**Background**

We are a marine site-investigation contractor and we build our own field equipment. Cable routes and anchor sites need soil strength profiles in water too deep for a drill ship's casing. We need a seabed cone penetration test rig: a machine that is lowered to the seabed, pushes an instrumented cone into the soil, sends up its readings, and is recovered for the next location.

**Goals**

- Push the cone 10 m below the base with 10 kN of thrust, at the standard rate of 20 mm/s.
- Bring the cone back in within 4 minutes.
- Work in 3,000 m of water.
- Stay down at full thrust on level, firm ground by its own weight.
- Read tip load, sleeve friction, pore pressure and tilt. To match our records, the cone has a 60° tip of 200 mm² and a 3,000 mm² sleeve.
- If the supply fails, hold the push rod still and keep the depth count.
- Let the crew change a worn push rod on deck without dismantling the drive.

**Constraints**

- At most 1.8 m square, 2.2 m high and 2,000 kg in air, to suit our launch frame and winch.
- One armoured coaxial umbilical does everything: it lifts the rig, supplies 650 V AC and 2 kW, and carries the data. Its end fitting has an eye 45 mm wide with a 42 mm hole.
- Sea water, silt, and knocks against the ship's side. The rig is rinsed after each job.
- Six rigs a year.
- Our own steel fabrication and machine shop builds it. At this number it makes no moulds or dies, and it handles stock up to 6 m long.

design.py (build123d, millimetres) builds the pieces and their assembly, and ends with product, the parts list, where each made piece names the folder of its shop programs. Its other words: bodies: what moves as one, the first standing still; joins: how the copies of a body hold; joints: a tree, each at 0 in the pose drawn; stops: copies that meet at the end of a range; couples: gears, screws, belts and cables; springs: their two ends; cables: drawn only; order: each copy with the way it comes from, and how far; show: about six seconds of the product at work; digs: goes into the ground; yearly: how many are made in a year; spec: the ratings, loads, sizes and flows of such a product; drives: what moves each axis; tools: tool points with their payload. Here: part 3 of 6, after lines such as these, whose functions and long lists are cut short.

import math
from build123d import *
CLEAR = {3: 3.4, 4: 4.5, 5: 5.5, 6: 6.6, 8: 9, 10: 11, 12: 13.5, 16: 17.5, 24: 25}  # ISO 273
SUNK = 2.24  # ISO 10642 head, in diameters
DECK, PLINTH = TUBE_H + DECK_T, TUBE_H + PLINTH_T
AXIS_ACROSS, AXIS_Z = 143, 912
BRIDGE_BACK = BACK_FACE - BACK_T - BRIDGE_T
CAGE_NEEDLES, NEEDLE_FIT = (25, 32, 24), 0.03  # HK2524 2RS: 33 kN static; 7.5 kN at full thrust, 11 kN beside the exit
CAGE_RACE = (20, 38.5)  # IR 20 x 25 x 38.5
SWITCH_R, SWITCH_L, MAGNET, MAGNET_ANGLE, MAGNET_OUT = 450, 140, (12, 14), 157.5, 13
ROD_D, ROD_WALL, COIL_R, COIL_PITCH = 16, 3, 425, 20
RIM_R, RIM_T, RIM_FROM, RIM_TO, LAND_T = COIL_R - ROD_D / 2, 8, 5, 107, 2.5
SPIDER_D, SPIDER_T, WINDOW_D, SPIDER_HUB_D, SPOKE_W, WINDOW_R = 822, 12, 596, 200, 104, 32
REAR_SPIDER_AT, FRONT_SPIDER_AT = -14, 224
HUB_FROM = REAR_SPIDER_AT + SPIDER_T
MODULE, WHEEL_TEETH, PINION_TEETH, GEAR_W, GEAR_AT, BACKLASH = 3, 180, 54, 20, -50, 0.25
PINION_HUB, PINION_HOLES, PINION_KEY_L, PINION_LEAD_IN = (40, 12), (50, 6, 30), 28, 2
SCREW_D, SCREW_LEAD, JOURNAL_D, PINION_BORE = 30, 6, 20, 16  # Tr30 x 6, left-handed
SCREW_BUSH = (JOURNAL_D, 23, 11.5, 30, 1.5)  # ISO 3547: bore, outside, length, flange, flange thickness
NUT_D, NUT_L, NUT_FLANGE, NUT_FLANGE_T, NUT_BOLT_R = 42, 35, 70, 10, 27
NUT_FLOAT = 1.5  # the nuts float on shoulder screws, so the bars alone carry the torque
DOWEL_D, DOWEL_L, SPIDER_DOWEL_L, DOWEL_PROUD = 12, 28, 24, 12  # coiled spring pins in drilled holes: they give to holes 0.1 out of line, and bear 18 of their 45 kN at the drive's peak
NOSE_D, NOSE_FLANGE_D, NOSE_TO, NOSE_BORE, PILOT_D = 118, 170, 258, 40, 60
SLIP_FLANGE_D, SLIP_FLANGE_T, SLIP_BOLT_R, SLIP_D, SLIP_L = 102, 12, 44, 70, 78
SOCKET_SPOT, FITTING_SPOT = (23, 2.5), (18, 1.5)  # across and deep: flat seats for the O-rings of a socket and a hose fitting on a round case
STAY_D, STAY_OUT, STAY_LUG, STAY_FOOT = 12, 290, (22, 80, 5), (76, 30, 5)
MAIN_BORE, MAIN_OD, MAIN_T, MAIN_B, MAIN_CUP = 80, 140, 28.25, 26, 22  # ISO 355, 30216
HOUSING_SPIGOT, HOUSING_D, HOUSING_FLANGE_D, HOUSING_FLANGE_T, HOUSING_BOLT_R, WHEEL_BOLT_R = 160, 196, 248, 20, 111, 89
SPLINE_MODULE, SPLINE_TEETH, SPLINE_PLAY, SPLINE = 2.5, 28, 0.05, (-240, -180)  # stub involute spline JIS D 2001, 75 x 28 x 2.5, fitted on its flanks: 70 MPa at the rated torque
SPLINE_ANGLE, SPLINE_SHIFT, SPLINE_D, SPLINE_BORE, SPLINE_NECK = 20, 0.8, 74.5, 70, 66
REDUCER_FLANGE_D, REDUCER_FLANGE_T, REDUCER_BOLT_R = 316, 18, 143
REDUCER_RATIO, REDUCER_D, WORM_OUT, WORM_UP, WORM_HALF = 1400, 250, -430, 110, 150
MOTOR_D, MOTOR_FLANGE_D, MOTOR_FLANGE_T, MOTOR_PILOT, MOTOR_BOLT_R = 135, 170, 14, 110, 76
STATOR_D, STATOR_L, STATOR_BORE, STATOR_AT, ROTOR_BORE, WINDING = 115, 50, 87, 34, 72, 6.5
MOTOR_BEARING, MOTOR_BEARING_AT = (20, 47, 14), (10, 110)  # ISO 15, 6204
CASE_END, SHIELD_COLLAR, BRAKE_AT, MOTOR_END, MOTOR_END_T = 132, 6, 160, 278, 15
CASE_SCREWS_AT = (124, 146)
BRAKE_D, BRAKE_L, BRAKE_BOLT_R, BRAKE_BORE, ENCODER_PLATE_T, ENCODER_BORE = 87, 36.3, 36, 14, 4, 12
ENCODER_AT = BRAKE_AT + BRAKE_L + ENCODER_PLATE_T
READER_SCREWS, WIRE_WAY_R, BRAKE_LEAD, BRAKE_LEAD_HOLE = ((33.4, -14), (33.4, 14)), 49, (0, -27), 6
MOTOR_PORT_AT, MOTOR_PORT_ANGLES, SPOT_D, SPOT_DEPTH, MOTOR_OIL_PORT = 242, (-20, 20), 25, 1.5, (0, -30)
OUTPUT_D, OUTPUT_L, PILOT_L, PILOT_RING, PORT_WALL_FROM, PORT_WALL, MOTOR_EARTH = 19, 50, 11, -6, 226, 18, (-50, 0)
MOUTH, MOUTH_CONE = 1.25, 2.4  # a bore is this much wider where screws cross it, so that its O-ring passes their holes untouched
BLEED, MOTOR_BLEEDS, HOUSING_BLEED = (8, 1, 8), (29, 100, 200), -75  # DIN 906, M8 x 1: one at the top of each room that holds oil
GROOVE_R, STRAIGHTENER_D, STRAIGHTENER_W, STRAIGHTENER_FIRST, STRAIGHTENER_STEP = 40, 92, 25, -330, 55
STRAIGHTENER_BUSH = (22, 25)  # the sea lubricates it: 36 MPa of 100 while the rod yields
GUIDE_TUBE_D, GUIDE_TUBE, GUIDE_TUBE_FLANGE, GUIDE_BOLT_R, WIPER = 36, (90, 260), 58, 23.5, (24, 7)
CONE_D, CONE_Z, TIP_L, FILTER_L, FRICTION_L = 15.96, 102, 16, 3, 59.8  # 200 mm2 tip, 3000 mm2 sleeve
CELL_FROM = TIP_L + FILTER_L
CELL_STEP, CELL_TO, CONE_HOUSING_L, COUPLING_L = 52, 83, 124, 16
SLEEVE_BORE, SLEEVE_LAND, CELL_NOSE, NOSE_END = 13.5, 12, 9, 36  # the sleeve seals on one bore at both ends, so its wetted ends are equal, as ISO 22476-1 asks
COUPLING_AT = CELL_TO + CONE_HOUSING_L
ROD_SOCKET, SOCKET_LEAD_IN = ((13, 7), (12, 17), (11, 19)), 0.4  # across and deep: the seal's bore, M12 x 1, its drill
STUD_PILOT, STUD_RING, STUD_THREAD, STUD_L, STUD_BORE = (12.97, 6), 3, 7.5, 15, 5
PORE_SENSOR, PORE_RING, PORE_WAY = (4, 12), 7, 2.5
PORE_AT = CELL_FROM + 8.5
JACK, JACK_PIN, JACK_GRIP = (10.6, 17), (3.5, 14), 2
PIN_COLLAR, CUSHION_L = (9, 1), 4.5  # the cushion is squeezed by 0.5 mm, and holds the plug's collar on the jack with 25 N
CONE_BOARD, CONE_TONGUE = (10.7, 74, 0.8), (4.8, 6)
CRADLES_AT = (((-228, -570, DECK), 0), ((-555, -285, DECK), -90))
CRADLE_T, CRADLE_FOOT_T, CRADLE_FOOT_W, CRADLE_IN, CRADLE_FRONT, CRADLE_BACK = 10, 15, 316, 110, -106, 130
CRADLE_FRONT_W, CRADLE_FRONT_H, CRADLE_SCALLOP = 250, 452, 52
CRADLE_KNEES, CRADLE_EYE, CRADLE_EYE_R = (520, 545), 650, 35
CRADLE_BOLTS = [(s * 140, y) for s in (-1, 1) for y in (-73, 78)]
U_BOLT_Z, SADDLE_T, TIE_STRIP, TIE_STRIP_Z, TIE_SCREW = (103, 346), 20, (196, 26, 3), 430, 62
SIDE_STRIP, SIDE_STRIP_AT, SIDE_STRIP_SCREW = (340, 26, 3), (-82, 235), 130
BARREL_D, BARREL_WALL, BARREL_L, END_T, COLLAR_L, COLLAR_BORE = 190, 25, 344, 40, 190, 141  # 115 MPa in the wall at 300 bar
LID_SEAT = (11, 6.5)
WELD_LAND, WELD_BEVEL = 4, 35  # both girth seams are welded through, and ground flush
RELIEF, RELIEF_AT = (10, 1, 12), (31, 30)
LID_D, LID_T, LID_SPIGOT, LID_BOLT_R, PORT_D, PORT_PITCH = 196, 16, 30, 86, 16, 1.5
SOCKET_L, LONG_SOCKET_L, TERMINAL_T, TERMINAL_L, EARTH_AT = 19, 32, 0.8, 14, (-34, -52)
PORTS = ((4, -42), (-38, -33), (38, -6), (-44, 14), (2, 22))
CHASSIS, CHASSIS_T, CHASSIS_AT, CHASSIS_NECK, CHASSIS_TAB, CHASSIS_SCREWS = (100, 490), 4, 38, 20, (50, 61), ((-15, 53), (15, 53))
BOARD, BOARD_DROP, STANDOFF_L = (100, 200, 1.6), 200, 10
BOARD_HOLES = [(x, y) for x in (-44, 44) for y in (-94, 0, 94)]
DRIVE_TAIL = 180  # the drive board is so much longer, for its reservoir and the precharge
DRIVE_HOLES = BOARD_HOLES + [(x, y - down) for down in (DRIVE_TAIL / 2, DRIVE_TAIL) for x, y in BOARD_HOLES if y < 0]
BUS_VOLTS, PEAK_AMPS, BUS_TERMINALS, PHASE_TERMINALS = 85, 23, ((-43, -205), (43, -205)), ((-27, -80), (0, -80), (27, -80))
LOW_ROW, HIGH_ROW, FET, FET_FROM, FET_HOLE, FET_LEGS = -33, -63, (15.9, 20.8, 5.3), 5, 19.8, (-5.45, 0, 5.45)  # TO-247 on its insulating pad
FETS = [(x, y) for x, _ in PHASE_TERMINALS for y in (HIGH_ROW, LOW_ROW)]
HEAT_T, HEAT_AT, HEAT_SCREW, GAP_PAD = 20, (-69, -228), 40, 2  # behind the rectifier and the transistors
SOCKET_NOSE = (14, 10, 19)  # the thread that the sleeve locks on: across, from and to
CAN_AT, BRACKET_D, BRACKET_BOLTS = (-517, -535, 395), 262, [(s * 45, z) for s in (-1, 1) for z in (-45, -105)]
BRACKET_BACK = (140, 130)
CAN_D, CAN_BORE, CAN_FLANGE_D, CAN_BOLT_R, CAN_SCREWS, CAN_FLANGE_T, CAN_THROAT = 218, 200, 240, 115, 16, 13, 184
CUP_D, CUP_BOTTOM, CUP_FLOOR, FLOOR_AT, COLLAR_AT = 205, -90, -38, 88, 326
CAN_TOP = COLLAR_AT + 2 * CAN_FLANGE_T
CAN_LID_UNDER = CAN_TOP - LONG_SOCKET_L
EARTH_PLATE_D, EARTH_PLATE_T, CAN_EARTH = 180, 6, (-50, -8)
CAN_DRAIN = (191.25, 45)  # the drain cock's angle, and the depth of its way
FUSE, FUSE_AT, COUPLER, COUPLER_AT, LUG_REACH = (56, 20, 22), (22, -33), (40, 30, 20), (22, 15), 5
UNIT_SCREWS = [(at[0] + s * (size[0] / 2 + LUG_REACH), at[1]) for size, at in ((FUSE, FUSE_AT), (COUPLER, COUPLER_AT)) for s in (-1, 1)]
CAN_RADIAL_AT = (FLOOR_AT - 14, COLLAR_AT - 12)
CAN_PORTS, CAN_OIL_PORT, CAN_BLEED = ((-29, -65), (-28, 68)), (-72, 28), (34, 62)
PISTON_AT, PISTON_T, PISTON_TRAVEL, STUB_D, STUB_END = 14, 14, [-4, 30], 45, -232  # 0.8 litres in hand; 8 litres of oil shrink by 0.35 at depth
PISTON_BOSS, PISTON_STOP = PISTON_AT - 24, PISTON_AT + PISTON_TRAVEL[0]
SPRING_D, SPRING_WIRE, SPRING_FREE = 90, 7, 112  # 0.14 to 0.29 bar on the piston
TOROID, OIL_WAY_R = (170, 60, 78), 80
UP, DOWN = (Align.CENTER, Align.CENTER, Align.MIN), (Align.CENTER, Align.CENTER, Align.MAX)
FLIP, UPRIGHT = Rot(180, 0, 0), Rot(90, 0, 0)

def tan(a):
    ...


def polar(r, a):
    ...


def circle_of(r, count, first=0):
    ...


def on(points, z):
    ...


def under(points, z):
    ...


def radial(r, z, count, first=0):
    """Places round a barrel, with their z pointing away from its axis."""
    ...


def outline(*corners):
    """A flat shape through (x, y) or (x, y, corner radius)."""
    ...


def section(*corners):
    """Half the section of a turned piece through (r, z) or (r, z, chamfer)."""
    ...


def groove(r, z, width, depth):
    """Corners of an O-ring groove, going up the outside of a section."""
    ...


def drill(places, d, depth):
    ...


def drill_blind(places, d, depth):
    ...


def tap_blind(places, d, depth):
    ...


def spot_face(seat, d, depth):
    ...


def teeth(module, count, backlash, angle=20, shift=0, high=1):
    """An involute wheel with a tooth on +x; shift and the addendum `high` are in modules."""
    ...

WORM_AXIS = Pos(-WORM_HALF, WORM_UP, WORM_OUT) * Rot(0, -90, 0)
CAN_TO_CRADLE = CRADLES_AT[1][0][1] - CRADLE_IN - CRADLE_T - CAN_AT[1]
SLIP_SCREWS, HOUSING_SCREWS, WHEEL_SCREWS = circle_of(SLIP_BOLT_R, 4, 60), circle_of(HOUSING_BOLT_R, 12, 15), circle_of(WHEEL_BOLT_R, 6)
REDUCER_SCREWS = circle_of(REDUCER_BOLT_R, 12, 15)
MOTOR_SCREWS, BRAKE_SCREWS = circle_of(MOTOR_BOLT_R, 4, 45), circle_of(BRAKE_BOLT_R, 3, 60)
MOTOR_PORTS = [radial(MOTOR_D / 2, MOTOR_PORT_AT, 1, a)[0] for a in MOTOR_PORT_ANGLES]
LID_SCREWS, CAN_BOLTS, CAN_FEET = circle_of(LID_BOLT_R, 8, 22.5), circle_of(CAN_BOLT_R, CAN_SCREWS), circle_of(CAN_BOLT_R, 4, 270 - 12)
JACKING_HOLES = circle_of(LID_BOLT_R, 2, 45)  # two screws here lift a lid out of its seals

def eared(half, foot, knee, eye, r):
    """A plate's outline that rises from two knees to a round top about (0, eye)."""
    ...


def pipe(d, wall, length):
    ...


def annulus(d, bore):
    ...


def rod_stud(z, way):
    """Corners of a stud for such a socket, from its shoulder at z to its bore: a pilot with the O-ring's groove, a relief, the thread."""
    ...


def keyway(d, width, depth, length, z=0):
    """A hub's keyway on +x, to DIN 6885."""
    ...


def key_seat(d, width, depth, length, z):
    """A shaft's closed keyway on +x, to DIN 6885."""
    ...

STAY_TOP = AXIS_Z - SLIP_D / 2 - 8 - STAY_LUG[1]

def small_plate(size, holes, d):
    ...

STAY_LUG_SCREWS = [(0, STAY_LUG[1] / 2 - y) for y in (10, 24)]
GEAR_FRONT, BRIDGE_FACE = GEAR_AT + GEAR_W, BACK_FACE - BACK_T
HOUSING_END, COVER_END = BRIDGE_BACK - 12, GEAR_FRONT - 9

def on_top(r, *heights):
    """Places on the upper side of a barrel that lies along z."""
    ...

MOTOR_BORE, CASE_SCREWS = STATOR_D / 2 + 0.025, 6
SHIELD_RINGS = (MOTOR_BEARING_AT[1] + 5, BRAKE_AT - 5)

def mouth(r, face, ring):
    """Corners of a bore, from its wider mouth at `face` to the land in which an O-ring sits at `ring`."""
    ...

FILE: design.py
def make_motor_cover():
    low, floor, inner = CASE_END + SHIELD_COLLAR, MOTOR_END - MOTOR_END_T, MOTOR_D / 2 - PORT_WALL
    with BuildPart() as cover:
        revolve(section(*mouth(MOTOR_BORE, low, SHIELD_RINGS[1])[::-1], (MOTOR_D / 2, low, 0.5), (MOTOR_D / 2, MOTOR_END, 2), (0, MOTOR_END), (0, floor), (inner, floor), (inner, PORT_WALL_FROM), (MOTOR_BORE, PORT_WALL_FROM)), Axis.Z)
        drill(radial(MOTOR_D / 2, CASE_SCREWS_AT[1], CASE_SCREWS, 30), CLEAR[5], 12)
        drill(MOTOR_PORTS, PORT_D, PORT_WALL + 4)
        drill(MOTOR_PORTS, SPOT_D, SPOT_DEPTH)
        drill(on([MOTOR_OIL_PORT], MOTOR_END), 10, MOTOR_END_T)
        drill(on_top(MOTOR_D / 2, MOTOR_BLEEDS[2]), BLEED[0], 14)
    return cover.part


MOTOR_KEYS = ((OUTPUT_D, 6, 3.5, 32, -OUTPUT_L + 22), (BRAKE_BORE, 5, 3, 16, BRAKE_AT + 9))  # shaft, width, depth, length, middle


def make_motor_shaft():
    out, journal, rotor, brake, encoder = OUTPUT_D / 2 - 0.01, MOTOR_BEARING[0] / 2, ROTOR_BORE / 2 - 0.015, BRAKE_BORE / 2 - 0.01, ENCODER_BORE / 2 - 0.01
    front, rear, end = MOTOR_BEARING_AT[0] + MOTOR_BEARING[2], MOTOR_BEARING_AT[1], ENCODER_AT + 19
    with BuildPart() as shaft:
        revolve(section((0, -OUTPUT_L), (out, -OUTPUT_L, 1), (out, -8), (journal, -7), (journal, front), (13, front), (13, STATOR_AT - 6), (rotor + 3, STATOR_AT - 6, 0.5), (rotor + 3, STATOR_AT - 2), (rotor, STATOR_AT - 2),
                        (rotor, STATOR_AT + STATOR_L + 2, 1), (13, STATOR_AT + STATOR_L + 2), (13, rear), (journal, rear), (journal, BRAKE_AT - 3, 1), (brake, BRAKE_AT - 3), (brake, ENCODER_AT), (encoder, ENCODER_AT), (encoder, end, 0.5), (0, end)), Axis.Z)
        for seat in MOTOR_KEYS:
            key_seat(*seat)
    return shaft.part


def make_encoder_plate():
    with BuildPart() as plate:
        extrude(annulus(BRAKE_D + 3, 34), ENCODER_PLATE_T)
        drill(on(BRAKE_SCREWS, ENCODER_PLATE_T), CLEAR[4], ENCODER_PLATE_T)
        drill(on(READER_SCREWS, ENCODER_PLATE_T), 3, ENCODER_PLATE_T)
        drill(on([BRAKE_LEAD], ENCODER_PLATE_T), BRAKE_LEAD_HOLE, ENCODER_PLATE_T)  # keeps the brake's lead clear of the turning ring
    return plate.part


# ---- Cone: a subtraction type

CELL_RINGS, NOSE_RING, CELL_NECKS = (CELL_FROM + 8, CELL_TO - 10), NOSE_END - 3, ((CELL_STEP - 11, CELL_STEP), (CELL_STEP + 4, CELL_TO - 15))
GAUGE_WAYS = [radial(4.5, neck[1] - 2, 1, 180 * k)[0] for k, neck in enumerate(CELL_NECKS)]
SLEEVE_TO = CELL_FROM + 0.3 + FRICTION_L
CELL_END, PORE_SEAT = CELL_TO + STUD_L, PORE_AT + PORE_SENSOR[1]
JACK_AT = CELL_END + CONE_BOARD[1] - JACK_GRIP


def make_cone_tip():
    r = CONE_D / 2
    with BuildPart() as tip:
        revolve(section((0, 0.35), (0.2, 0.35), (r, r / tan(30)), (r, TIP_L), (5, TIP_L), (5, CELL_FROM), *groove(3, CELL_FROM + 0.8, 1.6, 0.7)[1:], (3, CELL_FROM + 8, 0.6), (0, CELL_FROM + 8)), Axis.Z)
        drill_blind([Pos(0, 0, CELL_FROM + 8)], 2, 10)
        drill(radial(5, TIP_L + FILTER_L / 2, 1), 1.5, 10)
    return tip.part


def make_friction_sleeve():
    low, bore, land = SLEEVE_TO - FRICTION_L, SLEEVE_BORE / 2, SLEEVE_LAND / 2
    with BuildPart() as sleeve:
        revolve(section((bore, low, 0.4), (CONE_D / 2, low), (CONE_D / 2, SLEEVE_TO), (bore, SLEEVE_TO, 0.4), (bore, CELL_STEP), (land, CELL_STEP, 0.3), (land, NOSE_END + 1, 0.3), (bore, NOSE_END + 1)), Axis.Z)
    return sleeve.part


def make_seal_collar():
    r, low = SLEEVE_BORE / 2 - 0.05, CELL_FROM + 0.1
    with BuildPart() as collar:  # goes on after the sleeve, whose land couldn't pass it, and stands on the load cell ahead of both necks
        revolve(section((CELL_NOSE / 2, low, 0.2), (r, low, 0.3), *groove(r, CELL_RINGS[0], 2, 1.1), (r, NOSE_END, 0.3), (CELL_NOSE / 2, NOSE_END, 0.4)), Axis.Z)
    return collar.part


def make_load_cell():
    # The necks see 365 MPa at full thrust and depth. The pore sensor seats ahead of them, where nothing is measured
    (a, b), (c, d) = CELL_NECKS
    front, rear = Pos(0, 0, CELL_FROM) * FLIP, Pos(0, 0, CELL_END)
    nose, land, r = CELL_NOSE / 2 - 0.02, SLEEVE_LAND / 2 - 0.05, SLEEVE_BORE / 2 - 0.05
    with BuildPart() as cell:
        revolve(section((0, CELL_FROM), (nose, CELL_FROM, 0.2), *groove(nose, NOSE_RING, 1.5, 0.78), (nose, NOSE_END), (land, NOSE_END), (land, a), (4.5, a), (4.5, b), (r, b), (r, c), (4.5, c), (4.5, d), (r, d),
                        *groove(r, CELL_RINGS[1], 2, 1.1), (r, SLEEVE_TO + 0.3), (CONE_D / 2, SLEEVE_TO + 0.3), (CONE_D / 2, CELL_TO), *rod_stud(CELL_TO, 1)[:-1], (0, CELL_END)), Axis.Z)
        tap_blind([front], 6, 9)
        drill_blind([front], PORE_SENSOR[0], PORE_SEAT - CELL_FROM)
        drill([front], PORE_WAY, b - CELL_FROM)
        drill_blind([rear], STUD_BORE, CELL_END - a - 2)
        drill(GAUGE_WAYS, 1.5, 3)
    return cell.part


def make_cone_housing():
    r, (seal, deep), (thread, long), (bore, _) = CONE_D / 2, *ROD_SOCKET
    socket = lambda z, way: [(d / 2, z + way * along) for d, along in ((seal + 2 * SOCKET_LEAD_IN, 0), (seal, 1), (seal, deep), (thread, deep), (thread, long), (bore, long))]
    with BuildPart() as housing:
        revolve(section((r, CELL_TO), (r, COUPLING_AT), *socket(COUPLING_AT, -1), *socket(CELL_TO, 1)[::-1]), Axis.Z)
    return housing.part

def make_rod_coupling():
    r, a, b = CONE_D / 2, COUPLING_AT, COUPLING_AT + COUPLING_L
    with BuildPart() as coupling:  # stays on the rod and carries its plug, on which the cone's jack turns as the cone is screwed on
        revolve(section(*rod_stud(a, -1)[::-1], (r, a), (r, b), *rod_stud(b, 1)), Axis.Z)
        drill_blind(radial(r, (a + b) / 2, 1), 4, 2.5)  # for a hook spanner
    return coupling.part


def cone_board_corners():
    (wide, long, _), (tongue, deep) = CONE_BOARD, CONE_TONGUE
    half = ((tongue / 2, -long / 2 - deep), (tongue / 2, -long / 2), (wide / 2, -long / 2), (wide / 2, long / 2))
    return [*half, *[(-x, y) for x, y in half[::-1]]]


def make_cone_board():
    with BuildPart() as board:  # its tongue is glued in the load cell, so no wire twists as the housing goes on
        extrude(outline(*cone_board_corners()), CONE_BOARD[2])
    return board.part


# ---- Cradles and canisters

CRADLE_DEPTH = (CRADLE_FRONT - CRADLE_T, CRADLE_BACK + 4)
SIDE_SCREWS = [(CAN_AT[0] + x - CRADLES_AT[1][0][0], CAN_AT[2] + z - DECK) for x, z in BRACKET_BOLTS]
U_BOLT_X = BARREL_D / 2 + 5


def make_cradle_foot():
    with BuildPart() as foot:
        with BuildSketch():
            with Locations((0, sum(CRADLE_DEPTH) / 2)):
                RectangleRounded(CRADLE_FOOT_W, CRADLE_DEPTH[1] - CRADLE_DEPTH[0], 4)
        extrude(amount=CRADLE_FOOT_T)
        drill(on(CRADLE_BOLTS, CRADLE_FOOT_T), CLEAR[8], CRADLE_FOOT_T)
    return foot.part


def cradle_side(screws):
    with BuildPart() as side:
        extrude(eared((CRADLE_FRONT, CRADLE_BACK), CRADLE_FOOT_T, CRADLE_KNEES, CRADLE_EYE, CRADLE_EYE_R), CRADLE_T)
        drill(on([(0, CRADLE_EYE)], CRADLE_T), 24, CRADLE_T)
        for d, places in screws.items():
            drill(on(places, CRADLE_T), d, CRADLE_T)
    return side.part


def make_cradle_side():
    return cradle_side({})


def make_strip_side():
    return cradle_side({6: [(SIDE_STRIP_AT[0], SIDE_STRIP_AT[1] + s * SIDE_STRIP_SCREW) for s in (-1, 1)]})


def make_bracket_side():
    return cradle_side({8: SIDE_SCREWS})


def make_cradle_front():
    half = CRADLE_FRONT_W / 2
    with BuildPart() as front:
        with BuildSketch():
            add(outline((-half, CRADLE_FOOT_T), (half, CRADLE_FOOT_T), (half, CRADLE_FRONT_H, 4), (-half, CRADLE_FRONT_H, 4)))
            with Locations(*[(s * half, CRADLE_FOOT_T) for s in (-1, 1)]):
                Circle(CRADLE_SCALLOP, mode=Mode.SUBTRACT)
        extrude(amount=CRADLE_T)
        drill(on([(s * U_BOLT_X, z) for s in (-1, 1) for z in U_BOLT_Z], CRADLE_T), CLEAR[10], CRADLE_T)
        drill(on([(s * TIE_SCREW, TIE_STRIP_Z) for s in (-1, 1)], CRADLE_T), 6, CRADLE_T)
    return front.part


def make_tie_strip():
    return small_plate(TIE_STRIP, [(s * TIE_SCREW, 0) for s in (-1, 1)], CLEAR[6])


def make_side_strip():
    return small_plate(SIDE_STRIP, [(s * SIDE_STRIP_SCREW, 0) for s in (-1, 1)], CLEAR[6])


def make_saddle():
    half, deep = CRADLE_IN - 1, 46
    with BuildPart() as saddle:
        with BuildSketch():
            with Locations((0, CRADLE_FRONT)):
                Rectangle(2 * half, deep, align=(Align.CENTER, Align.MIN))
            Circle(BARREL_D / 2, mode=Mode.SUBTRACT)
        extrude(amount=SADDLE_T)
        drill([Pos(s * U_BOLT_X, CRADLE_FRONT, SADDLE_T / 2) * UPRIGHT for s in (-1, 1)], 10.5, deep)
    return saddle.part


def make_canister_barrel():
    return pipe(BARREL_D, BARREL_WALL, BARREL_L)


BARREL_BORE = BARREL_D - 2 * BARREL_WALL
WELD_ROOT, WELD_GAP = BARREL_BORE / 2 + WELD_LAND, (BARREL_WALL - WELD_LAND) * tan(WELD_BEVEL)


def make_canister_end():
    spigot = BARREL_BORE / 2 - 0.3
    with BuildPart() as end:
        revolve(section((0, 0), (BARREL_D / 2, 0, 2), (BARREL_D / 2, END_T - WELD_GAP), (WELD_ROOT, END_T), (spigot, END_T), (spigot, END_T + 6, 1), (0, END_T + 6)), Axis.Z)
    return end.part


def make_canister_collar():
    with BuildPart() as collar:
        revolve(section((BARREL_BORE / 2, 0), (WELD_ROOT, 0), (BARREL_D / 2, WELD_GAP), (BARREL_D / 2, COLLAR_L, 0.5), (COLLAR_BORE / 2, COLLAR_L, 1.5), (COLLAR_BORE / 2, COLLAR_L - 45), (BARREL_BORE / 2, COLLAR_L - 50)), Axis.Z)
        tap_blind(on(LID_SCREWS, COLLAR_L), 6, 14)
    return collar.part


LID_RINGS = (-21, -10)


def make_canister_lid():
    r = COLLAR_BORE / 2 - 0.05
    with BuildPart() as lid:
        revolve(section((0, -LID_SPIGOT), (r, -LID_SPIGOT, 1.5), *[c for z in LID_RINGS for c in groove(r, z, 5.1, 3.15)], (r, 0), (LID_D / 2, 0, 0.5), (LID_D / 2, LID_T, 1.5), (0, LID_T)), Axis.Z)
        drill(on(LID_SCREWS, LID_T), CLEAR[6], LID_T)
        drill(on(LID_SCREWS, LID_T), *LID_SEAT)
        drill(on(PORTS, LID_T), PORT_D - PORT_PITCH, LID_T + LID_SPIGOT)
        drill(on(PORTS, LID_T), PORT_D, SOCKET_L + 3)
        drill(on(JACKING_HOLES, LID_T), 6, LID_T)
        drill(on([RELIEF_AT], LID_T), RELIEF[0] - RELIEF[1], LID_T + LID_SPIGOT)
        drill(on([RELIEF_AT], LID_T), RELIEF[0], RELIEF[2] + 3)
        tap_blind(under(CHASSIS_SCREWS, -LID_SPIGOT), 5, 11)
    return lid.part


CHASSIS_HOLES, FET_SCREWS = [(x, y - BOARD_DROP) for x, y in DRIVE_HOLES], [(x, y + FET_HOLE - BOARD_DROP) for x, y in FETS]
HEAT_SCREWS = [(s * HEAT_SCREW, z) for z in HEAT_AT for s in (-1, 1)]
RECTIFIER_AT = (0, -55)


def make_chassis():
    t, y, (tab_w, tab_end), (wide, long) = CHASSIS_T, CHASSIS_AT, CHASSIS_TAB, CHASSIS
    with BuildPart() as chassis:  # hangs from the lid and carries the board
        with BuildSketch(Plane.YZ):
            add(outline((y, -long), (y + t, -long), (y + t, -t, t), (tab_end, -t), (tab_end, 0), (y, 0, 2 * t)))
        extrude(amount=tab_w / 2, both=True)
        with Locations((0, y, -CHASSIS_NECK)):
            Box(wide, t, long - CHASSIS_NECK, align=(Align.CENTER, Align.MIN, Align.MAX))
        drill(on(CHASSIS_SCREWS, 0), CLEAR[5], t)
        drill([Pos(x, y, z) * UPRIGHT for x, z in CHASSIS_HOLES + FET_SCREWS], 3, t)
        drill([Pos(x, y, z) * UPRIGHT for x, z in HEAT_SCREWS], CLEAR[4], t)
        drill([Pos(x, y, z) * UPRIGHT for x, z in (RECTIFIER_AT, EARTH_AT)], 4, t)
    return chassis.part


def behind_chassis(r):
    """What lies between the chassis and a circle about the canister's axis."""
    with BuildSketch() as segment:
        Circle(r)
        with Locations((0, CHASSIS_AT + CHASSIS_T)):
            Rectangle(CHASSIS[0], r, align=(Align.CENTER, Align.MIN), mode=Mode.INTERSECT)
    return segment.sketch


def make_heat_block():
    with BuildPart() as block:  # leads the power stage's heat from the chassis into the canister's wall
        extrude(behind_chassis(BARREL_BORE / 2 - GAP_PAD), HEAT_T)
        tap_blind([Pos(s * HEAT_SCREW, CHASSIS_AT + CHASSIS_T, HEAT_T / 2) * UPRIGHT for s in (-1, 1)], 4, 7)
    return block.part


def bare_board(tail, holes):
    with BuildPart() as board:
        with Locations((0, -tail / 2)):
            Box(BOARD[0], BOARD[1] + tail, BOARD[2], align=UP)
        drill(on(holes, BOARD[2]), 3.2, BOARD[2])
    return board.part


def make_control_board():
    return bare_board(0, BOARD_HOLES)


def make_drive_board():
    with BuildPart() as board:
        add(bare_board(DRIVE_TAIL, DRIVE_HOLES))
        drill(on(BUS_TERMINALS + PHASE_TERMINALS, BOARD[2]), 4.3, BOARD[2])
        drill(on([(x + leg, y) for x, y in FETS for leg in FET_LEGS], BOARD[2]), 1.5, BOARD[2])
    return board.part


# ---- Black can

FLOOR_TOP = FLOOR_AT + CAN_FLANGE_T + 14
FLOOR_RINGS, COLLAR_RING, CAN_LID_RING = (FLOOR_AT - 24, FLOOR_TOP - 7), COLLAR_AT - 22, COLLAR_AT + 6
DRAIN_SEAT = radial(CAN_FLANGE_D / 2, FLOOR_AT + CAN_FLANGE_T / 2, 1, CAN_DRAIN[0])[0]


def make_bracket_ring():
    back = CAN_TO_CRADLE - CRADLE_T
    with BuildPart() as ring:
        with BuildSketch():
            Circle(BRACKET_D / 2)
            Rectangle(BRACKET_BACK[0], back, align=(Align.CENTER, Align.MIN))
            Circle(CUP_D / 2 + 1, mode=Mode.SUBTRACT)
            split(bisect_by=Plane.XZ.offset(-back), keep=Keep.TOP)
        extrude(amount=CRADLE_T)
        drill(on(CAN_FEET, CRADLE_T), 5, CRADLE_T)
    return ring.part


def make_bracket_back():
    with BuildPart() as back:
        with BuildSketch():
            RectangleRounded(*BRACKET_BACK, 5, align=(Align.CENTER, Align.MAX))
        extrude(amount=CRADLE_T)
        drill(on(BRACKET_BOLTS, CRADLE_T), CLEAR[8], CRADLE_T)
    return back.part


def make_compensator_body():
    r, cup, flange, bore, stub = CAN_D / 2, CUP_D / 2, CAN_FLANGE_D / 2, CAN_THROAT / 2, STUB_D / 2 + 0.5
    with BuildPart() as body:
        revolve(section((stub, CUP_BOTTOM, 1), (cup, CUP_BOTTOM, 2), (cup, 0), (flange, 0, 0.5), (flange, CAN_FLANGE_T, 1), (r, CAN_FLANGE_T), (r, FLOOR_AT, 0.5), *mouth(bore, FLOOR_AT, FLOOR_RINGS[0]),
                        (bore, PISTON_STOP), (SPRING_D / 2 + 3, PISTON_STOP, 1), (SPRING_D / 2 + 3, CUP_FLOOR), (stub, CUP_FLOOR, 1)), Axis.Z)
        drill(on(CAN_FEET, CAN_FLANGE_T), CLEAR[5], CAN_FLANGE_T)
        drill(radial(r, CAN_RADIAL_AT[0], CAN_SCREWS, 180 / CAN_SCREWS), CLEAR[5], 20)
    return body.part


def make_piston():
    r, top = CAN_THROAT / 2 - 0.2, PISTON_AT + PISTON_T
    with BuildPart() as piston:  # the sea and the spring press it up against the oil
        revolve(section((0, PISTON_BOSS), (SPRING_D / 2 - SPRING_WIRE - 1, PISTON_BOSS, 1), (SPRING_D / 2 - SPRING_WIRE - 1, PISTON_AT), (r, PISTON_AT, 1), *groove(r, PISTON_AT + PISTON_T / 2, 4.15, 2.3), (r, top, 1), (0, top)), Axis.Z)
        tap_blind([Pos(0, 0, PISTON_BOSS) * FLIP], 10, 25)
    return piston.part


def make_level_rod():
    r, top = STUB_D / 2, PISTON_BOSS
    with BuildPart() as rod:
        revolve(section((0, STUB_END), (r, STUB_END, 3), (r, top, 1), *groove(5, top + 1.5, 3, 1)[1:], (5, top + 23, 1), (0, top + 23)), Axis.Z)
    return rod.part


def make_compensator_spring():
    return pipe(SPRING_D, SPRING_WIRE, PISTON_AT - CUP_FLOOR)


def make_can_floor():
    low, high, flange = CAN_THROAT / 2 - 0.1, CAN_BORE / 2 - 0.1, CAN_FLANGE_D / 2
    with BuildPart() as floor:
        revolve(section((0, FLOOR_AT - 30), (low, FLOOR_AT - 30, 1), *groove(low, FLOOR_RINGS[0], 4.15, 2.4), (low, FLOOR_RINGS[0] + 5), (low + MOUTH, FLOOR_RINGS[0] + 5, 0.5), (low + MOUTH, FLOOR_AT),
                        (flange, FLOOR_AT, 1), (flange, FLOOR_AT + CAN_FLANGE_T, 0.5), (high, FLOOR_AT + CAN_FLANGE_T), *groove(high, FLOOR_RINGS[1], 4.15, 2.4), (high, FLOOR_TOP, 1), (0, FLOOR_TOP)), Axis.Z)
        drill(on(CAN_BOLTS, FLOOR_AT + CAN_FLANGE_T), 5, CAN_FLANGE_T)
        tap_blind(radial(low + MOUTH, CAN_RADIAL_AT[0], CAN_SCREWS, 180 / CAN_SCREWS), 5, 16)
        tap_blind([Pos(0, 0, FLOOR_TOP)], 10, 27)
        drill(on(circle_of(OIL_WAY_R, 4), FLOOR_TOP), 6, FLOOR_TOP - FLOOR_AT + 30)  # oil ways
        drill_blind([DRAIN_SEAT], BLEED[0] - BLEED[1], CAN_DRAIN[1])
        drill([DRAIN_SEAT], BLEED[0], BLEED[2] + 3)
        drill(on([polar(OIL_WAY_R, CAN_DRAIN[0])], FLOOR_TOP), 4, FLOOR_TOP - DRAIN_SEAT.position.Z)  # down into the drain's way
    return floor.part


def make_can_barrel():
    r, bore, low = CAN_D / 2, CAN_BORE / 2, FLOOR_AT + CAN_FLANGE_T
    with BuildPart() as barrel:
        revolve(section((bore, low, 1.5), (CAN_FLANGE_D / 2, low, 0.5), (CAN_FLANGE_D / 2, low + CAN_FLANGE_T, 1), (r, low + CAN_FLANGE_T), (r, COLLAR_AT, 0.5), *mouth(bore, COLLAR_AT, COLLAR_RING)), Axis.Z)
        drill(on(CAN_BOLTS, low + CAN_FLANGE_T), CLEAR[5], CAN_FLANGE_T)
        drill(radial(r, CAN_RADIAL_AT[1], CAN_SCREWS, 180 / CAN_SCREWS), CLEAR[5], 12)
    return barrel.part


def make_can_collar():
    r, bore, top = CAN_BORE / 2 - 0.1, CAN_THROAT / 2, COLLAR_AT + CAN_FLANGE_T
    with BuildPart() as collar:
        revolve(section((bore - 12, COLLAR_AT - 28, 0.5), (r, COLLAR_AT - 28, 1), *groove(r, COLLAR_RING, 4.15, 2.4), (r, COLLAR_RING + 5), (r + MOUTH, COLLAR_RING + 5, 0.5), (r + MOUTH, COLLAR_AT),
                        (CAN_FLANGE_D / 2, COLLAR_AT, 1), (CAN_FLANGE_D / 2, top, 0.5), (bore, top, 1.5), (bore, CAN_LID_UNDER - 1), (bore - 12, CAN_LID_UNDER - 1)), Axis.Z)
        drill(on(CAN_BOLTS, top), 5, CAN_FLANGE_T)
        tap_blind(radial(r + MOUTH, CAN_RADIAL_AT[1], CAN_SCREWS, 180 / CAN_SCREWS), 5, 13.5)
    return collar.part


def make_can_lid():
    r, low = CAN_THROAT / 2 - 0.1, CAN_LID_UNDER + EARTH_PLATE_T
    with BuildPart() as lid:
        revolve(section((0, low), (r, low, 1), *groove(r, CAN_LID_RING, 4.15, 2.4), (r, CAN_TOP - CAN_FLANGE_T), (CAN_FLANGE_D / 2, CAN_TOP - CAN_FLANGE_T, 0.5), (CAN_FLANGE_D / 2, CAN_TOP, 0.5), (0, CAN_TOP)), Axis.Z)
        drill(on(CAN_BOLTS, CAN_TOP), CLEAR[5], CAN_FLANGE_T)
        drill(on(CAN_PORTS + (CAN_BLEED,), CAN_TOP), PORT_D + 0.5, CAN_TOP - low)
        drill(on([CAN_OIL_PORT], CAN_TOP), 10.5, CAN_TOP - low)
        tap_blind(under(UNIT_SCREWS, low), 4, 13)
    return lid.part


def make_earth_plate():
    with BuildPart() as plate:  # both sockets, the fill valve and the hose tee screw into it through the lid, and so are earthed
        Cylinder(EARTH_PLATE_D / 2, EARTH_PLATE_T, align=UP)
        drill(on(CAN_PORTS + (CAN_BLEED,), EARTH_PLATE_T), PORT_D, EARTH_PLATE_T)
        drill(on([CAN_OIL_PORT], EARTH_PLATE_T), 10, EARTH_PLATE_T)
        drill(on([CAN_EARTH], EARTH_PLATE_T), 4, EARTH_PLATE_T)
        drill(on(UNIT_SCREWS, EARTH_PLATE_T), CLEAR[4], EARTH_PLATE_T)
    return plate.part


# ---- Bought parts

HEXAGON = {5: (8, 3.5, 4.7), 6: (10, 4, 5.2), 8: (13, 5.3, 6.8), 10: (16, 6.4, 8.4), 12: (18, 7.5, 10.8), 16: (24, 10, 14.8), 24: (36, 15, 21.5)}  # across flats, head, nut
SOCKET = {3: (5.5, 2.5), 4: (7, 3), 5: (8.5, 4), 6: (10, 5), 8: (13, 6), 10: (16, 8), 12: (18, 10)}  # head and key
WASHER = {6: (6.4, 12, 1.6), 8: (8.4, 16, 1.6), 10: (10.5, 20, 2), 12: (13, 24, 2.5), 16: (17, 30, 3), 24: (25, 44, 4)}


def hexagon(flats, low, high, mode=Mode.ADD):
    with BuildSketch(Plane.XY.offset(low)) as six:
        RegularPolygon(flats / 2, 6, major_radius=False)
    extrude(six.sketch, high - low, mode=mode)


def rod(d, low, high, mode=Mode.ADD):
    with Locations((0, 0, low)):
        Cylinder(d / 2, high - low, align=UP, mode=mode)


def make_hex_bolt(d, length):
    flats, head, _ = HEXAGON[d]
    with BuildPart() as bolt:
        hexagon(flats, 0, head)
        revolve(section((0, 0), (flats * 0.6, 0), (flats * 0.6, head - flats * 0.06), (flats * 0.48, head), (0, head)), Axis.Z, mode=Mode.INTERSECT)
        rod(d, -length, 0)
    return bolt.part


def make_flange_bolt(d, length):
    flats, head, flange = {8: (13, 8.1, 18), 10: (15, 9.2, 22.3)}[d]  # DIN 6921
    with BuildPart() as bolt:
        hexagon(flats, 0, head)
        rod(flange, 0, 2)
        rod(d, -length, 0)
    return bolt.part


def make_cap_screw(d, length):
    head, key = SOCKET[d]
    with BuildPart() as screw:
        rod(head, 0, d)
        rod(d, -length, 0)
        hexagon(key, 0.45 * d, d, Mode.SUBTRACT)
    return screw.part


def make_sunk_screw(d, length):
    with BuildPart() as screw:
        revolve(section((0, 0), (0, -length), (d / 2, -length), (d / 2, d * (1 - SUNK) / 2), (d * SUNK / 2, 0)), Axis.Z)
        hexagon(SOCKET[d][1] - 1, -0.45 * d, 0, Mode.SUBTRACT)
    return screw.part


def make_button_screw(d, length):
    with BuildPart() as screw:
        revolve(section((0, -length), (d / 2, -length), (d / 2, 0), (0.95 * d, 0), (0.95 * d, 0.08 * d), (0.75 * d, 0.36 * d), (0.4 * d, 0.55 * d), (0, 0.55 * d)), Axis.Z)
        hexagon(0.6 * d, 0.15 * d, d, Mode.SUBTRACT)
    return screw.part


def make_lock_nut(d):
    flats, _, high = HEXAGON[d]
    with BuildPart() as nut:
        hexagon(flats, 0, high)
        revolve(section((0, high), (0.47 * flats, high), (0.4 * flats, high + 0.3 * d), (0, high + 0.3 * d)), Axis.Z)
        rod(d, 0, 2 * high, Mode.SUBTRACT)
    return nut.part


def make_washer(d):
    bore, outside, thick = WASHER[d]
    return pipe(outside, (outside - bore) / 2, thick)


HEAVY_WASHER = (13, 30, 6)  # DIN 7349, M12


def make_heavy_washer():
    bore, outside, thick = HEAVY_WASHER
    return pipe(outside, (outside - bore) / 2, thick)


def make_large_washer():
    return pipe(24, 8.8, 2)


def make_flat_ring(bore, outside, thick):
    return pipe(outside, (outside - bore) / 2, thick)


def make_o_ring(bore, cord):
    with BuildPart() as ring:
        Torus((bore + cord) / 2, cord / 2)
    return ring.part


def make_flanged_bush(bore, outside, length, flange, thick):
    with BuildPart() as bush:
        revolve(section((bore / 2, thick - length), (outside / 2, thick - length, 0.3), (outside / 2, 0), (flange / 2, 0), (flange / 2, thick), (bore / 2, thick, 0.3)), Axis.Z)
    return bush.part


def make_plain_ring(bore, outside, wide):
    with BuildPart() as ring:
        revolve(section((bore / 2, 0, 0.3), (outside / 2, 0, 0.5), (outside / 2, wide, 0.5), (bore / 2, wide, 0.3)), Axis.Z)
    return ring.part


def make_cage_race():
    return make_plain_ring(CAGE_RACE[0], CAGE_NEEDLES[0] - NEEDLE_FIT, CAGE_RACE[1])


def make_straightener_bush():
    return make_plain_ring(*STRAIGHTENER_BUSH, STRAIGHTENER_W)


def make_bleed_plug():
    d, _, long = BLEED
    with BuildPart() as plug:  # drawn without its taper
        revolve(section((0, -long), (d / 2, -long, 0.6), (d / 2, 0, 0.6), (0, 0)), Axis.Z)
        hexagon(4, -4, 0, Mode.SUBTRACT)
    return plug.part


def make_relief_valve():
    with BuildPart() as valve:
        rod(RELIEF[0], -RELIEF[2], 0)
        hexagon(14, 0, 4)
        rod(11, 4, 6)
    return valve.part


def make_magnet():
    with BuildPart() as magnet:
        rod(8, -RIM_T, 0)
        hexagon(MAGNET[0] - 1, 0, 5)
        rod(MAGNET[0] - 1, 5, MAGNET[1])
    return magnet.part


def make_pore_sensor():
    r, long = PORE_SENSOR[0] / 2 - 0.015, PORE_SENSOR[1]
    with BuildPart() as sensor:
        revolve(section((0, 0), (r, 0, 0.2), *groove(r, PORE_RING, 1.3, 0.785), (r, long), (1, long + (r - 1) / tan(59)), (0, long + (r - 1) / tan(59))), Axis.Z)
    return sensor.part


def make_cone_jack():
    d, long = JACK
    with BuildPart() as jack:
        revolve(section((0, 0), (d / 2, 0), (d / 2, long, 0.8), (JACK_PIN[0] / 2 + 0.02, long, 0.4), (JACK_PIN[0] / 2 + 0.02, long - JACK_PIN[1] - 0.5), (0, long - JACK_PIN[1] - 0.5)), Axis.Z)
        Box(d, CONE_BOARD[2] + 0.04, JACK_GRIP, align=UP, mode=Mode.SUBTRACT)
    return jack.part


PIN_BODY_L = 16


def make_rod_plug():
    (d, long), (collar, thick), body = JACK_PIN, PIN_COLLAR, STUD_BORE / 2 - 0.05
    with BuildPart() as plug:
        revolve(section((0, -long), (d / 2, -long, 1), (d / 2, 0), (collar / 2, 0), (collar / 2, thick), (body, thick), (body, PIN_BODY_L, 0.3), (0, PIN_BODY_L)), Axis.Z)
    return plug.part


def make_plug_cushion():
    return pipe(PIN_COLLAR[0], (PIN_COLLAR[0] - STUD_BORE) / 2, CUSHION_L)  # drawn at its free length, into the coupling that squeezes it


def make_transistor():
    (wide, long, high), end = FET, STANDOFF_L + BOARD[2] + 1
    with BuildPart() as fet:  # its legs are bent up through the board
        with Locations((0, FET_FROM)):
            Box(wide, long, high, align=(Align.CENTER, Align.MIN, Align.MIN))
        with BuildSketch(Plane.YZ) as leg:
            Polygon((-0.3, 2.4), (FET_FROM, 2.4), (FET_FROM, 3), (0.3, 3), (0.3, end), (-0.3, end), align=None)
        extrude([Pos(x, 0) * leg.sketch.face() for x in FET_LEGS], 0.65, both=True)
        drill(on([(0, FET_HOLE)], high), 3.6, high)
    return fet.part


def make_gap_pad():
    with BuildPart() as pad:  # drawn a little into the wall that squeezes it
        extrude(behind_chassis(BARREL_BORE / 2 + 0.3), HEAT_T)
        rod(BARREL_BORE - 2 * GAP_PAD, 0, HEAT_T, Mode.SUBTRACT)
    return pad.part


def make_shoulder_screw():
    with BuildPart() as screw:  # ISO 7379, 8 x 10, M6
        rod(13, 0, 5.5)
        rod(8, -NUT_FLANGE_T, 0)
        rod(6, -NUT_FLANGE_T - 11, -NUT_FLANGE_T)
        hexagon(4, 2.2, 5.5, Mode.SUBTRACT)
    return screw.part


def make_ring_terminal():
    with BuildPart() as terminal:
        rod(8, 0, TERMINAL_T)
        Box(4, 7, TERMINAL_T, align=(Align.CENTER, Align.MIN, Align.MIN))
        with Locations(Pos(0, 6, 2) * Rot(-90, 0, 0)):
            Cylinder(2, TERMINAL_L - 6, align=UP)
        rod(4.3, 0, TERMINAL_T, Mode.SUBTRACT)
    return terminal.part


def make_potted_unit(long, wide, high):
    with BuildPart() as unit:
        Box(long, wide, high, align=UP)
        Box(long + 4 * LUG_REACH, 12, 3, align=UP)
        drill(on([(s * (long / 2 + LUG_REACH), 0) for s in (-1, 1)], 3), CLEAR[4], 3)
    return unit.part


def make_key(width, length):
    with BuildPart() as key:
        with BuildSketch():
            SlotOverall(length, width)
        extrude(amount=width)
    return key.part


def make_spring_pin(length):
    r = DOWEL_D / 2
    with BuildPart() as pin:  # drawn as fitted, and without its coils
        revolve(section((r - 2.5, 0), (r - 0.3, 0), (r, 2), (r, length - 2), (r - 0.3, length), (r - 2.5, length)), Axis.Z)
    return pin.part


def make_lip_seal(d, outside, wide):
    r, R = d / 2, outside / 2
    with BuildPart() as seal:
        revolve(section((r + 0.2 * wide, 0), (R, 0, 0.5), (R, wide, 0.5), (R - 1.6, wide), (R - 1.6, 0.3 * wide), (r + 0.3 * wide, 0.3 * wide), (r + 0.3 * wide, 0.95 * wide), (r + 0.2 * wide, 0.95 * wide), (r, 0.72 * wide)), Axis.Z)
    return seal.part


def make_scraper():
    r, (outside, high) = ROD_D / 2, WIPER
    with BuildPart() as scraper:
        revolve(section((r, 0), (outside / 2, 0, 0.3), (outside / 2, high, 0.8), (r + 0.4, high), (r + 0.4, 2)), Axis.Z)
    return scraper.part


def make_main_cup():
    with BuildPart() as cup:
        revolve(section((58.3, 0), (MAIN_OD / 2, 0, 2), (MAIN_OD / 2, MAIN_CUP), (64.6, MAIN_CUP)), Axis.Z)
    return cup.part


def make_main_cone():
    with BuildPart() as cone:  # with its rollers and cage as one ring
        revolve(section((MAIN_BORE / 2, MAIN_T - MAIN_B), (58.9, MAIN_T - MAIN_B), (64.25, MAIN_CUP - 1), (55, MAIN_CUP + 1.5), (55, MAIN_T), (MAIN_BORE / 2, MAIN_T, 2)), Axis.Z)
    return cone.part


def make_shaft_nut():
    with BuildPart() as nut:  # DIN 981, KM16
        revolve(section((MAIN_BORE / 2, 0), (52.5, 0), (52.5, 15, 3), (MAIN_BORE / 2, 15)), Axis.Z)
        with PolarLocations(52.5, 4):
            Box(7, 8, 15, align=UP, mode=Mode.SUBTRACT)
    return nut.part


def make_motor_bearing_inner():
    return pipe(28.6, 4.3, MOTOR_BEARING[2])


def make_motor_bearing_outer():
    bore, outside, wide = MOTOR_BEARING
    with BuildPart() as ring:
        revolve(section((14.35, 0.3), (19, 0.3), (19, 0), (outside / 2, 0, 0.6), (outside / 2, wide, 0.6), (19, wide), (19, wide - 0.3), (14.35, wide - 0.3)), Axis.Z)
    return ring.part


PINION_FROM = GEAR_AT - PINION_HUB[1]
SCREW_END, PINION_KEY_AT = PINION_FROM + 0.5, (PINION_FROM + GEAR_FRONT) / 2


def make_lead_screw():
    r, journal, seat = SCREW_D / 2, JOURNAL_D / 2 - 0.03, PINION_BORE / 2 - 0.01
    low, high, end = HUB_FROM + SCREW_BUSH[4] + 0.15, FRONT_SPIDER_AT - SCREW_BUSH[4] - 0.15, FRONT_SPIDER_AT + SPIDER_T + 2
    with BuildPart() as screw:
        revolve(section((0, SCREW_END), (seat, SCREW_END, 0.5), (seat, GEAR_FRONT), (journal, GEAR_FRONT, 0.5), (journal, low), (r, low, 2), (r, high, 2), (journal, high), (journal, end, 1), (0, end)), Axis.Z)
        key_seat(PINION_BORE, 5, 3, PINION_KEY_L, PINION_KEY_AT)
        drill([Pos(0, 0, SCREW_END) * FLIP], 6, 14)
    return screw.part


def make_lead_nut():
    with BuildPart() as nut:
        revolve(section((SCREW_D / 2 + 0.05, -NUT_FLANGE_T, 1), (NUT_FLANGE / 2, -NUT_FLANGE_T), (NUT_FLANGE / 2, 0), (NUT_D / 2, 0), (NUT_D / 2, NUT_L - NUT_FLANGE_T, 1), (SCREW_D / 2 + 0.05, NUT_L - NUT_FLANGE_T, 1)), Axis.Z)
        drill(on(circle_of(NUT_BOLT_R, 4, 45), 0), 8 + NUT_FLOAT, NUT_FLANGE_T)
    return nut.part


REDUCER_SEAT = BRIDGE_BACK - REDUCER_FLANGE_T
REDUCER_OIL = Pos(FITTING_SPOT[1] - REDUCER_D / 2, 0, -240) * Rot(0, -90, 0)
REDUCER_BLEEDS = on_top(REDUCER_D / 2, REDUCER_SEAT - 22) + on_top(165, WORM_OUT)


def reducer_rotor(play):
    return section((0, WORM_OUT - 15 - play), (85 + play, WORM_OUT - 15 - play), (85 + play, WORM_OUT + 15 + play), (50 + play, WORM_OUT + 15 + play), (50 + play, SPLINE[1] + 6), (0, SPLINE[1] + 6))

def make_reducer_case():
    with BuildPart() as case:
        revolve(section((0, WORM_OUT), (95, WORM_OUT), (95, -345), (REDUCER_D / 2 - 15, -345, 5), (REDUCER_D / 2 - 15, -270), (REDUCER_D / 2, -270, 4), (REDUCER_D / 2, REDUCER_SEAT),
                        (REDUCER_FLANGE_D / 2, REDUCER_SEAT, 2), (REDUCER_FLANGE_D / 2, BRIDGE_BACK, 1), (HOUSING_SPIGOT / 2, BRIDGE_BACK, 1), (HOUSING_SPIGOT / 2, HOUSING_END - 1), (60, HOUSING_END - 1), (60, SPLINE[1] + 6), (0, SPLINE[1] + 6)), Axis.Z)
        with BuildSketch(Plane.XY.offset(WORM_OUT)):
            with Locations((0, 25)):
                RectangleRounded(230, 280, 50)
        extrude(amount=62, both=True)
        with Locations(WORM_AXIS):
            Cylinder(MOTOR_FLANGE_D / 2, 24, align=DOWN)
            Cylinder(50, 2 * WORM_HALF - 20, align=DOWN)
        revolve(reducer_rotor(0.5), Axis.Z, mode=Mode.SUBTRACT)
        drill([WORM_AXIS], 49, 2 * WORM_HALF - 40)
        drill([WORM_AXIS], MOTOR_PILOT, PILOT_L + 1)
        drill([WORM_AXIS * p for p in on(MOTOR_SCREWS, 0)], 8, 18)
        drill(on(REDUCER_SCREWS, BRIDGE_BACK), CLEAR[12], REDUCER_FLANGE_T)
        spot_face(REDUCER_OIL, *FITTING_SPOT)
        drill([REDUCER_OIL], 10, REDUCER_D / 2 - 45)
        drill(REDUCER_BLEEDS, BLEED[0], 82)
    return case.part


def make_reducer_output():
    with BuildPart() as output:
        revolve(reducer_rotor(0), Axis.Z)
        extrude(Pos(0, 0, SPLINE[0] - 4) * teeth(SPLINE_MODULE, SPLINE_TEETH, -SPLINE_PLAY, SPLINE_ANGLE, SPLINE_SHIFT, 0.35), SPLINE[1] - SPLINE[0] + 10, mode=Mode.SUBTRACT)
        rod(SPLINE_BORE, SPLINE[0] - 4, SPLINE[1] + 6, Mode.SUBTRACT)
    return output.part


def make_reducer_worm():
    with BuildPart() as worm:
        rod(48, 41 - 2 * WORM_HALF, -PILOT_L - 2)
        rod(OUTPUT_D, -OUTPUT_L - 3, 0, Mode.SUBTRACT)
        keyway(OUTPUT_D, 6, 2.8, OUTPUT_L, -OUTPUT_L)
    return worm.part


def make_stator():
    with BuildPart() as stack:
        extrude(annulus(STATOR_D, STATOR_BORE), STATOR_L)
        with PolarLocations(STATOR_BORE / 2, 24):
            Box(2.4, 1.2, STATOR_L, align=UP, mode=Mode.SUBTRACT)
    return stack.part


def make_end_winding():
    inner, outer = STATOR_BORE / 2 + 1.3, STATOR_D / 2 - 2.8
    with BuildPart() as coils:
        revolve(section((inner, 0), (outer, 0), (outer, WINDING, 2), (inner, WINDING, 2)), Axis.Z)
    return coils.part


def make_rotor():
    with BuildPart() as rotor:
        extrude(annulus(STATOR_BORE - 1.2, ROTOR_BORE), STATOR_L + 4)
        with PolarLocations(STATOR_BORE / 2 - 0.6, 28):
            Box(7, 0.5, STATOR_L + 4, align=UP, mode=Mode.SUBTRACT)
    return rotor.part


def make_brake_body():
    with BuildPart() as body:
        revolve(section((12.5, 6), (BRAKE_D / 2, 6), (BRAKE_D / 2, BRAKE_L, 0.8), (12.5, BRAKE_L)), Axis.Z)
        with Locations(*BRAKE_SCREWS):
            Cylinder(4, 6, align=UP)
        drill(on(BRAKE_SCREWS, BRAKE_L), 4.3, BRAKE_L)
    return body.part


def make_brake_disc():
    with BuildPart() as disc:
        revolve(section((BRAKE_BORE / 2, 0.1), (31, 0.1), (31, 5.9), (12, 5.9), (12, 18), (BRAKE_BORE / 2, 18)), Axis.Z)
        keyway(BRAKE_BORE, 5, 2.3, 18)
    return disc.part


def make_encoder_ring():
    with BuildPart() as ring:
        revolve(section((ENCODER_BORE / 2, 0), (15.9, 0), (15.9, 10), (11, 10), (11, 18, 0.5), (ENCODER_BORE / 2, 18)), Axis.Z)
        drill(radial(11, 14, 1), 3, 6)
    return ring.part


def make_encoder_reader():
    with BuildPart() as reader:
        with Locations((16.4, 0)):
            Box(25, 35, 10, align=(Align.MIN, Align.CENTER, Align.MIN))
        drill(on(READER_SCREWS, 10), CLEAR[3], 10)
        drill(on(READER_SCREWS, 10), 5.8, 3.2)
    return reader.part


def make_grub_screw():
    with BuildPart() as screw:
        rod(3, -5, 0)
        hexagon(1.5, -1.6, 0, Mode.SUBTRACT)
    return screw.part


SLIP_FROM = NOSE_TO + SLIP_FLANGE_T + 1
SLIP_PORT, SLIP_OIL = Pos(0, SOCKET_SPOT[1] - SLIP_D / 2, SLIP_FROM + 57) * UPRIGHT, Pos(0, SLIP_D / 2 - FITTING_SPOT[1], SLIP_FROM + 18) * Rot(-90, 0, 0)
SLIP_BLEED, SLIP_SEAMS = on_top(SLIP_D / 2, SLIP_FROM + 35), (SLIP_FROM + 43, SLIP_FROM + SLIP_L - 8)
STAY_LUG_PLACE = Pos(0, STAY_TOP + STAY_LUG[1] / 2 - AXIS_Z, STAY_OUT - STAY_LUG[2] / 2)


def make_slip_ring_rotor():
    r = NOSE_BORE / 2 - 0.05
    with BuildPart() as rotor:
        revolve(section((8, NOSE_TO - 15), (r, NOSE_TO - 15, 1), (r, NOSE_TO), (SLIP_FLANGE_D / 2, NOSE_TO), (SLIP_FLANGE_D / 2, NOSE_TO + SLIP_FLANGE_T, 1.5), (15, NOSE_TO + SLIP_FLANGE_T), (15, SLIP_FROM + 45), (0, SLIP_FROM + 45),
                        (0, NOSE_TO), (8, NOSE_TO)), Axis.Z)
        drill(on(SLIP_SCREWS, NOSE_TO + SLIP_FLANGE_T), CLEAR[5], SLIP_FLANGE_T)
    return rotor.part


def make_slip_ring_case():
    end, face = SLIP_FROM + SLIP_L, STAY_OUT - STAY_LUG[2] / 2
    with BuildPart() as case:
        revolve(section((15.05, SLIP_FROM), (SLIP_D / 2, SLIP_FROM, 1), *[c for z in SLIP_SEAMS for c in groove(SLIP_D / 2, z, 0.6, 0.5)], (SLIP_D / 2, end, 1.5), (0, end), (0, SLIP_FROM + 45.2), (15.05, SLIP_FROM + 45.2)), Axis.Z)
        with Locations((0, -SLIP_D / 2 + 5, face)):
            Box(STAY_LUG[0], 45, 9, align=(Align.CENTER, Align.MAX, Align.MAX))
        drill([STAY_LUG_PLACE * p for p in on(STAY_LUG_SCREWS, 0)], 6, 9)
        spot_face(SLIP_PORT, *SOCKET_SPOT)
        drill([SLIP_PORT], PORT_D, SOCKET_L + 3)
        spot_face(SLIP_OIL, *FITTING_SPOT)
        drill([SLIP_OIL], 10, 20)
        drill(SLIP_BLEED, BLEED[0], 21)
        drill(on(circle_of(SLIP_D / 2 - 7, 4, 45), end), 7, 1)
        with Locations(*on(circle_of(SLIP_D / 2 - 7, 4, 45), end - 1)):
            Cylinder(2.75, 3, align=UP)
    return case.part


def make_socket(length):
    with BuildPart() as socket:
        rod(PORT_D, -length, 0)
        hexagon(19, 0, 9)
        rod(SOCKET_NOSE[0], 9, SOCKET_NOSE[2])
    return socket.part


def make_plug(sleeve_d, sleeve_h, d, high):
    with BuildPart() as plug:
        revolve(section((0, SOCKET_NOSE[2]), (d / 2, SOCKET_NOSE[2]), (d / 2, high - 22), (d / 4, high), (0, high)), Axis.Z)
    return plug.part
